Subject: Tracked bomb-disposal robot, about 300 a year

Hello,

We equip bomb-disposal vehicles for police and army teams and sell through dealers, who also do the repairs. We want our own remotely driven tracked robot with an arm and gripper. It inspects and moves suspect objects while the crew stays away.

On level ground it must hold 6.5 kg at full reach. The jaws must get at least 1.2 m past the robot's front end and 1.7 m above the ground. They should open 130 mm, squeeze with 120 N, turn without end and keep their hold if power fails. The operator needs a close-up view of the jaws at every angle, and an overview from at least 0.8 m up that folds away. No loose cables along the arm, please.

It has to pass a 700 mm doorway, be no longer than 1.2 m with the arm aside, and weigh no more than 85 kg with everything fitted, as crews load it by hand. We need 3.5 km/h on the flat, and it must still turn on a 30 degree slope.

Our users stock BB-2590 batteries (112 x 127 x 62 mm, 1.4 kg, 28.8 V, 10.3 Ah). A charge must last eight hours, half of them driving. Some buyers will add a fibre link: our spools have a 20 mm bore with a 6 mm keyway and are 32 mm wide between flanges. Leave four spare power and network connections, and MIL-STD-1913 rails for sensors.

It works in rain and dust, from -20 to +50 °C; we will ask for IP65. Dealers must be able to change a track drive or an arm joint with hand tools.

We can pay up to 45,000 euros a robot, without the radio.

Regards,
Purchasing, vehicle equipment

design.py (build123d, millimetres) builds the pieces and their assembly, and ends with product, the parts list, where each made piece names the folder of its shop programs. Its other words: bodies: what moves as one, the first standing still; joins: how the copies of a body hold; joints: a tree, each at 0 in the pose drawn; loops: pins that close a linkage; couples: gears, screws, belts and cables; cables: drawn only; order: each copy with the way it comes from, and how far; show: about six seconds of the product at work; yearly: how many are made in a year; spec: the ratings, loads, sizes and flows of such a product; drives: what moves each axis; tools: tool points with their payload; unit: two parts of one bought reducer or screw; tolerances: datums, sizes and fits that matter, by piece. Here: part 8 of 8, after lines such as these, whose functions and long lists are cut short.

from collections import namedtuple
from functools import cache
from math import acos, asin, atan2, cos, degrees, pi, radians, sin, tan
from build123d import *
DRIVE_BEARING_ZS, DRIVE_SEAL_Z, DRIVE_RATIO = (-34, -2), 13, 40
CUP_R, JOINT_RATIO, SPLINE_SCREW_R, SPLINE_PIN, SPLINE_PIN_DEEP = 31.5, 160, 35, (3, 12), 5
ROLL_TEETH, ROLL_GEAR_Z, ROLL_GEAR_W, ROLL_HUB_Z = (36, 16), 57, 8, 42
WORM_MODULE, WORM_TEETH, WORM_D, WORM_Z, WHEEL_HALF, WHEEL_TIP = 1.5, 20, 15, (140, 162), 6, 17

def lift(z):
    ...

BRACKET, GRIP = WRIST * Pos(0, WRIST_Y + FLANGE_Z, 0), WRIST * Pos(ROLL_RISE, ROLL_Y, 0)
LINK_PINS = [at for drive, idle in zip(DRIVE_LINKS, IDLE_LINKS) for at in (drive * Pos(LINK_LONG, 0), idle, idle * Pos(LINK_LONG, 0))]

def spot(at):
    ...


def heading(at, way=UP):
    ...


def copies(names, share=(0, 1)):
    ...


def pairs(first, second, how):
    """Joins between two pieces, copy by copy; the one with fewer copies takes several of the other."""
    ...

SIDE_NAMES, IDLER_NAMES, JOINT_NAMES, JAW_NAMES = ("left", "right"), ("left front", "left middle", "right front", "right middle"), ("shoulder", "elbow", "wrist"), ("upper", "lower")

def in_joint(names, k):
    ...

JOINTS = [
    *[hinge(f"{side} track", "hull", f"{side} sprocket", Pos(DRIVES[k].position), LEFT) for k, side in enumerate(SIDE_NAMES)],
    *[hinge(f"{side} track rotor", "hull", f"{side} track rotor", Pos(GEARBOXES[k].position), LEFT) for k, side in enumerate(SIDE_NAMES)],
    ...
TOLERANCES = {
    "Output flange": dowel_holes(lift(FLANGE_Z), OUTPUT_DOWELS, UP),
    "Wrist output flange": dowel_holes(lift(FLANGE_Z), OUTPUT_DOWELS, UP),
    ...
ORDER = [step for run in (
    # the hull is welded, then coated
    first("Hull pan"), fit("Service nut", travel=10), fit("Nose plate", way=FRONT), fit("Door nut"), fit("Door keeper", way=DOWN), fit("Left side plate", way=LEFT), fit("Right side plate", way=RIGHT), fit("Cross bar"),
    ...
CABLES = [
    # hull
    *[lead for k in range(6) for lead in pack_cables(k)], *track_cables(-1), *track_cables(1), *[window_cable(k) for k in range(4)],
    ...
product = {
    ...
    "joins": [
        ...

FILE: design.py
        ["Pan slip ring-1", "Head actuator-1", "glue"], ["Pan slip ring rotor-1", "Head actuator output-1", "glue"],
        *pairs("Spool bearing outer ring", "Spooler housing", "press"), *pairs("Media converter", "Spooler housing", "glue"), *pairs("Spool key, Rotary joint", "Spool spindle", "glue"), *pairs("Spool pin", "Spool spindle", "clamp"),
        *pairs("Winder eyelet", "Winder arm", "glue"), *pairs("Winder grommet", "Spooler housing", "press"),
    ],
    "joints": JOINTS,
    "loops": [{"between": [f"{name} finger", f"{name} idle link"], "at": spot(LINK_PINS[3 * k + 2]), "axis": heading(LINK_PINS[3 * k + 2])} for k, name in enumerate(JAW_NAMES)],
    "couples": [
        *[{"follows": f"{side} track rotor", "drive": f"{side} track", "ratio": DRIVE_RATIO, "between": copies("Track motor rotor, Track gearbox output", (k, 2)), "unit": True} for k, side in enumerate(SIDE_NAMES)],
        *[{"follows": f"{name} wheel", "drive": f"{SIDE_NAMES[k // 2]} track", "between": [f"Idler half-{2 * k + 1}", f"Sprocket half-{k // 2 * 2 + 1}"], "belt": f"Track-{k // 2 + 1}"} for k, name in enumerate(IDLER_NAMES)],
        {"follows": "turret input", "drive": "turret", "ratio": -100, "between": copies("Turret reducer input, Turret reducer output"), "unit": True},
        {"follows": "turret rotor", "drive": "turret input", "between": copies("Motor pulley, Turret pulley"), "belt": "Turret belt-1"},
        *[{"follows": f"{name} rotor", "drive": name, "ratio": -JOINT_RATIO if k else JOINT_RATIO, "between": in_joint("Wave generator, Flexspline", k), "unit": True} for k, name in enumerate(JOINT_NAMES)],
        {"follows": "roll pinion", "drive": "roll", "ratio": -ROLL_TEETH[0] / ROLL_TEETH[1], "between": copies("Roll pinion, Roll gear")},
        *[{"follows": f"{name} drive link", "drive": "grip", "ratio": 1 / WORM_TEETH, "between": [f"Worm wheel-{k + 1}", "Worm-1"]} for k, name in enumerate(JAW_NAMES)],
        {"follows": "spool rotor", "drive": "spool", "between": copies("Spool motor pulley, Spool pulley"), "belt": "Spool belt-1"},
    ],
    # No slip clutches and no hard stops: the controller keeps the ranges, and current limits and slipping brakes take a knock
    "drives": [
        *[{"joint": f"{side} track", "by": copies("Track motor stator, Track motor rotor", (k, 2)), "rated": 45, "peak": 80, "speed": 525, "brake": True} for k, side in enumerate(SIDE_NAMES)],
        {"joint": "turret", "by": copies("Turret motor, Turret motor shaft"), "rated": 58, "peak": 90, "speed": 30, "brake": True},
        # Shoulder and elbow: 1.25 N m x 160 x 0.7, which is also the gear's mean limit. Only the shoulder passes it, by a quarter, with the full load at full reach;
        # it turns its gear at 530 rpm, where that gives 4,500 hours. The wrist has its gear's ratings.
        *[{"joint": name, "by": in_joint("Stator, Rotor", k), "rated": rated, "peak": peak, "speed": speed, "brake": True}
          for k, (name, (rated, peak, speed)) in enumerate(zip(JOINT_NAMES, ((140, 229, 20), (140, 229, 25), (47, 123, 40))))],
        {"joint": "roll", "by": copies("Roll motor, Roll motor shaft"), "rated": 9, "peak": 15, "speed": 60, "brake": True},
        {"joint": "grip", "by": copies("Grip motor, Grip motor shaft"), "rated": 2, "peak": 3, "speed": 670},  # at the worm; greased, it gives 140 N between the fingers, and 210 N at the peak
        {"joint": "mast fold", "by": copies("Fold actuator, Fold actuator output"), "rated": 20, "peak": 35, "speed": 15, "brake": True},
        {"joint": "neck", "by": copies("Neck actuator, Neck actuator output"), "rated": 5, "peak": 11, "speed": 60, "brake": True},  # held level, the head takes half its rating
        *[{"joint": name, "by": copies("Head actuator, Head actuator output", (k, 2)), "rated": 2.4, "peak": 4.8, "speed": 60, "brake": True} for k, name in enumerate(("pan", "tilt"))],
        {"joint": "spool", "by": copies("Spool motor, Spool motor shaft"), "rated": 1.4, "peak": 3, "speed": 800},
        {"joint": "level winder", "by": copies("Winder motor, Winder motor shaft"), "rated": 0.3, "peak": 0.5, "speed": 30},
    ],
    "tolerances": TOLERANCES,
    "tools": [{"on": "Palm-1", "at": spot(GRIP * lift(240)), "payload_kg": 6.5}],
    "cables": CABLES,
    "order": ORDER,
    "show": [
        {"move": {"left track": 200, "right track": 200, "neck": 44, "tilt": 28, "spool": 360, "level winder": 7}, "seconds": 1},
        {"move": {"turret": 35, "shoulder": 48, "elbow": 28, "wrist": 10, "roll": 90, "pan": 35, "tilt": 5}, "seconds": 1.8},
        {"move": {"grip": 1400}, "seconds": 0.8},
        {"move": {"turret": 15, "shoulder": -35, "elbow": 105, "wrist": -45, "roll": 0, "pan": -20, "mast fold": 10, "left track": 0, "right track": 0, "spool": 0, "level winder": -7}, "seconds": 1.8},
        {"move": {"turret": 0, "shoulder": 0, "elbow": 0, "wrist": 0, "grip": 0, "pan": 0, "neck": 0, "tilt": 0, "mast fold": 0, "level winder": 0}, "seconds": 1.4},
    ],
    "spec": {"grams": 73000, "volts": 28.8, "run_hours": 8},
}
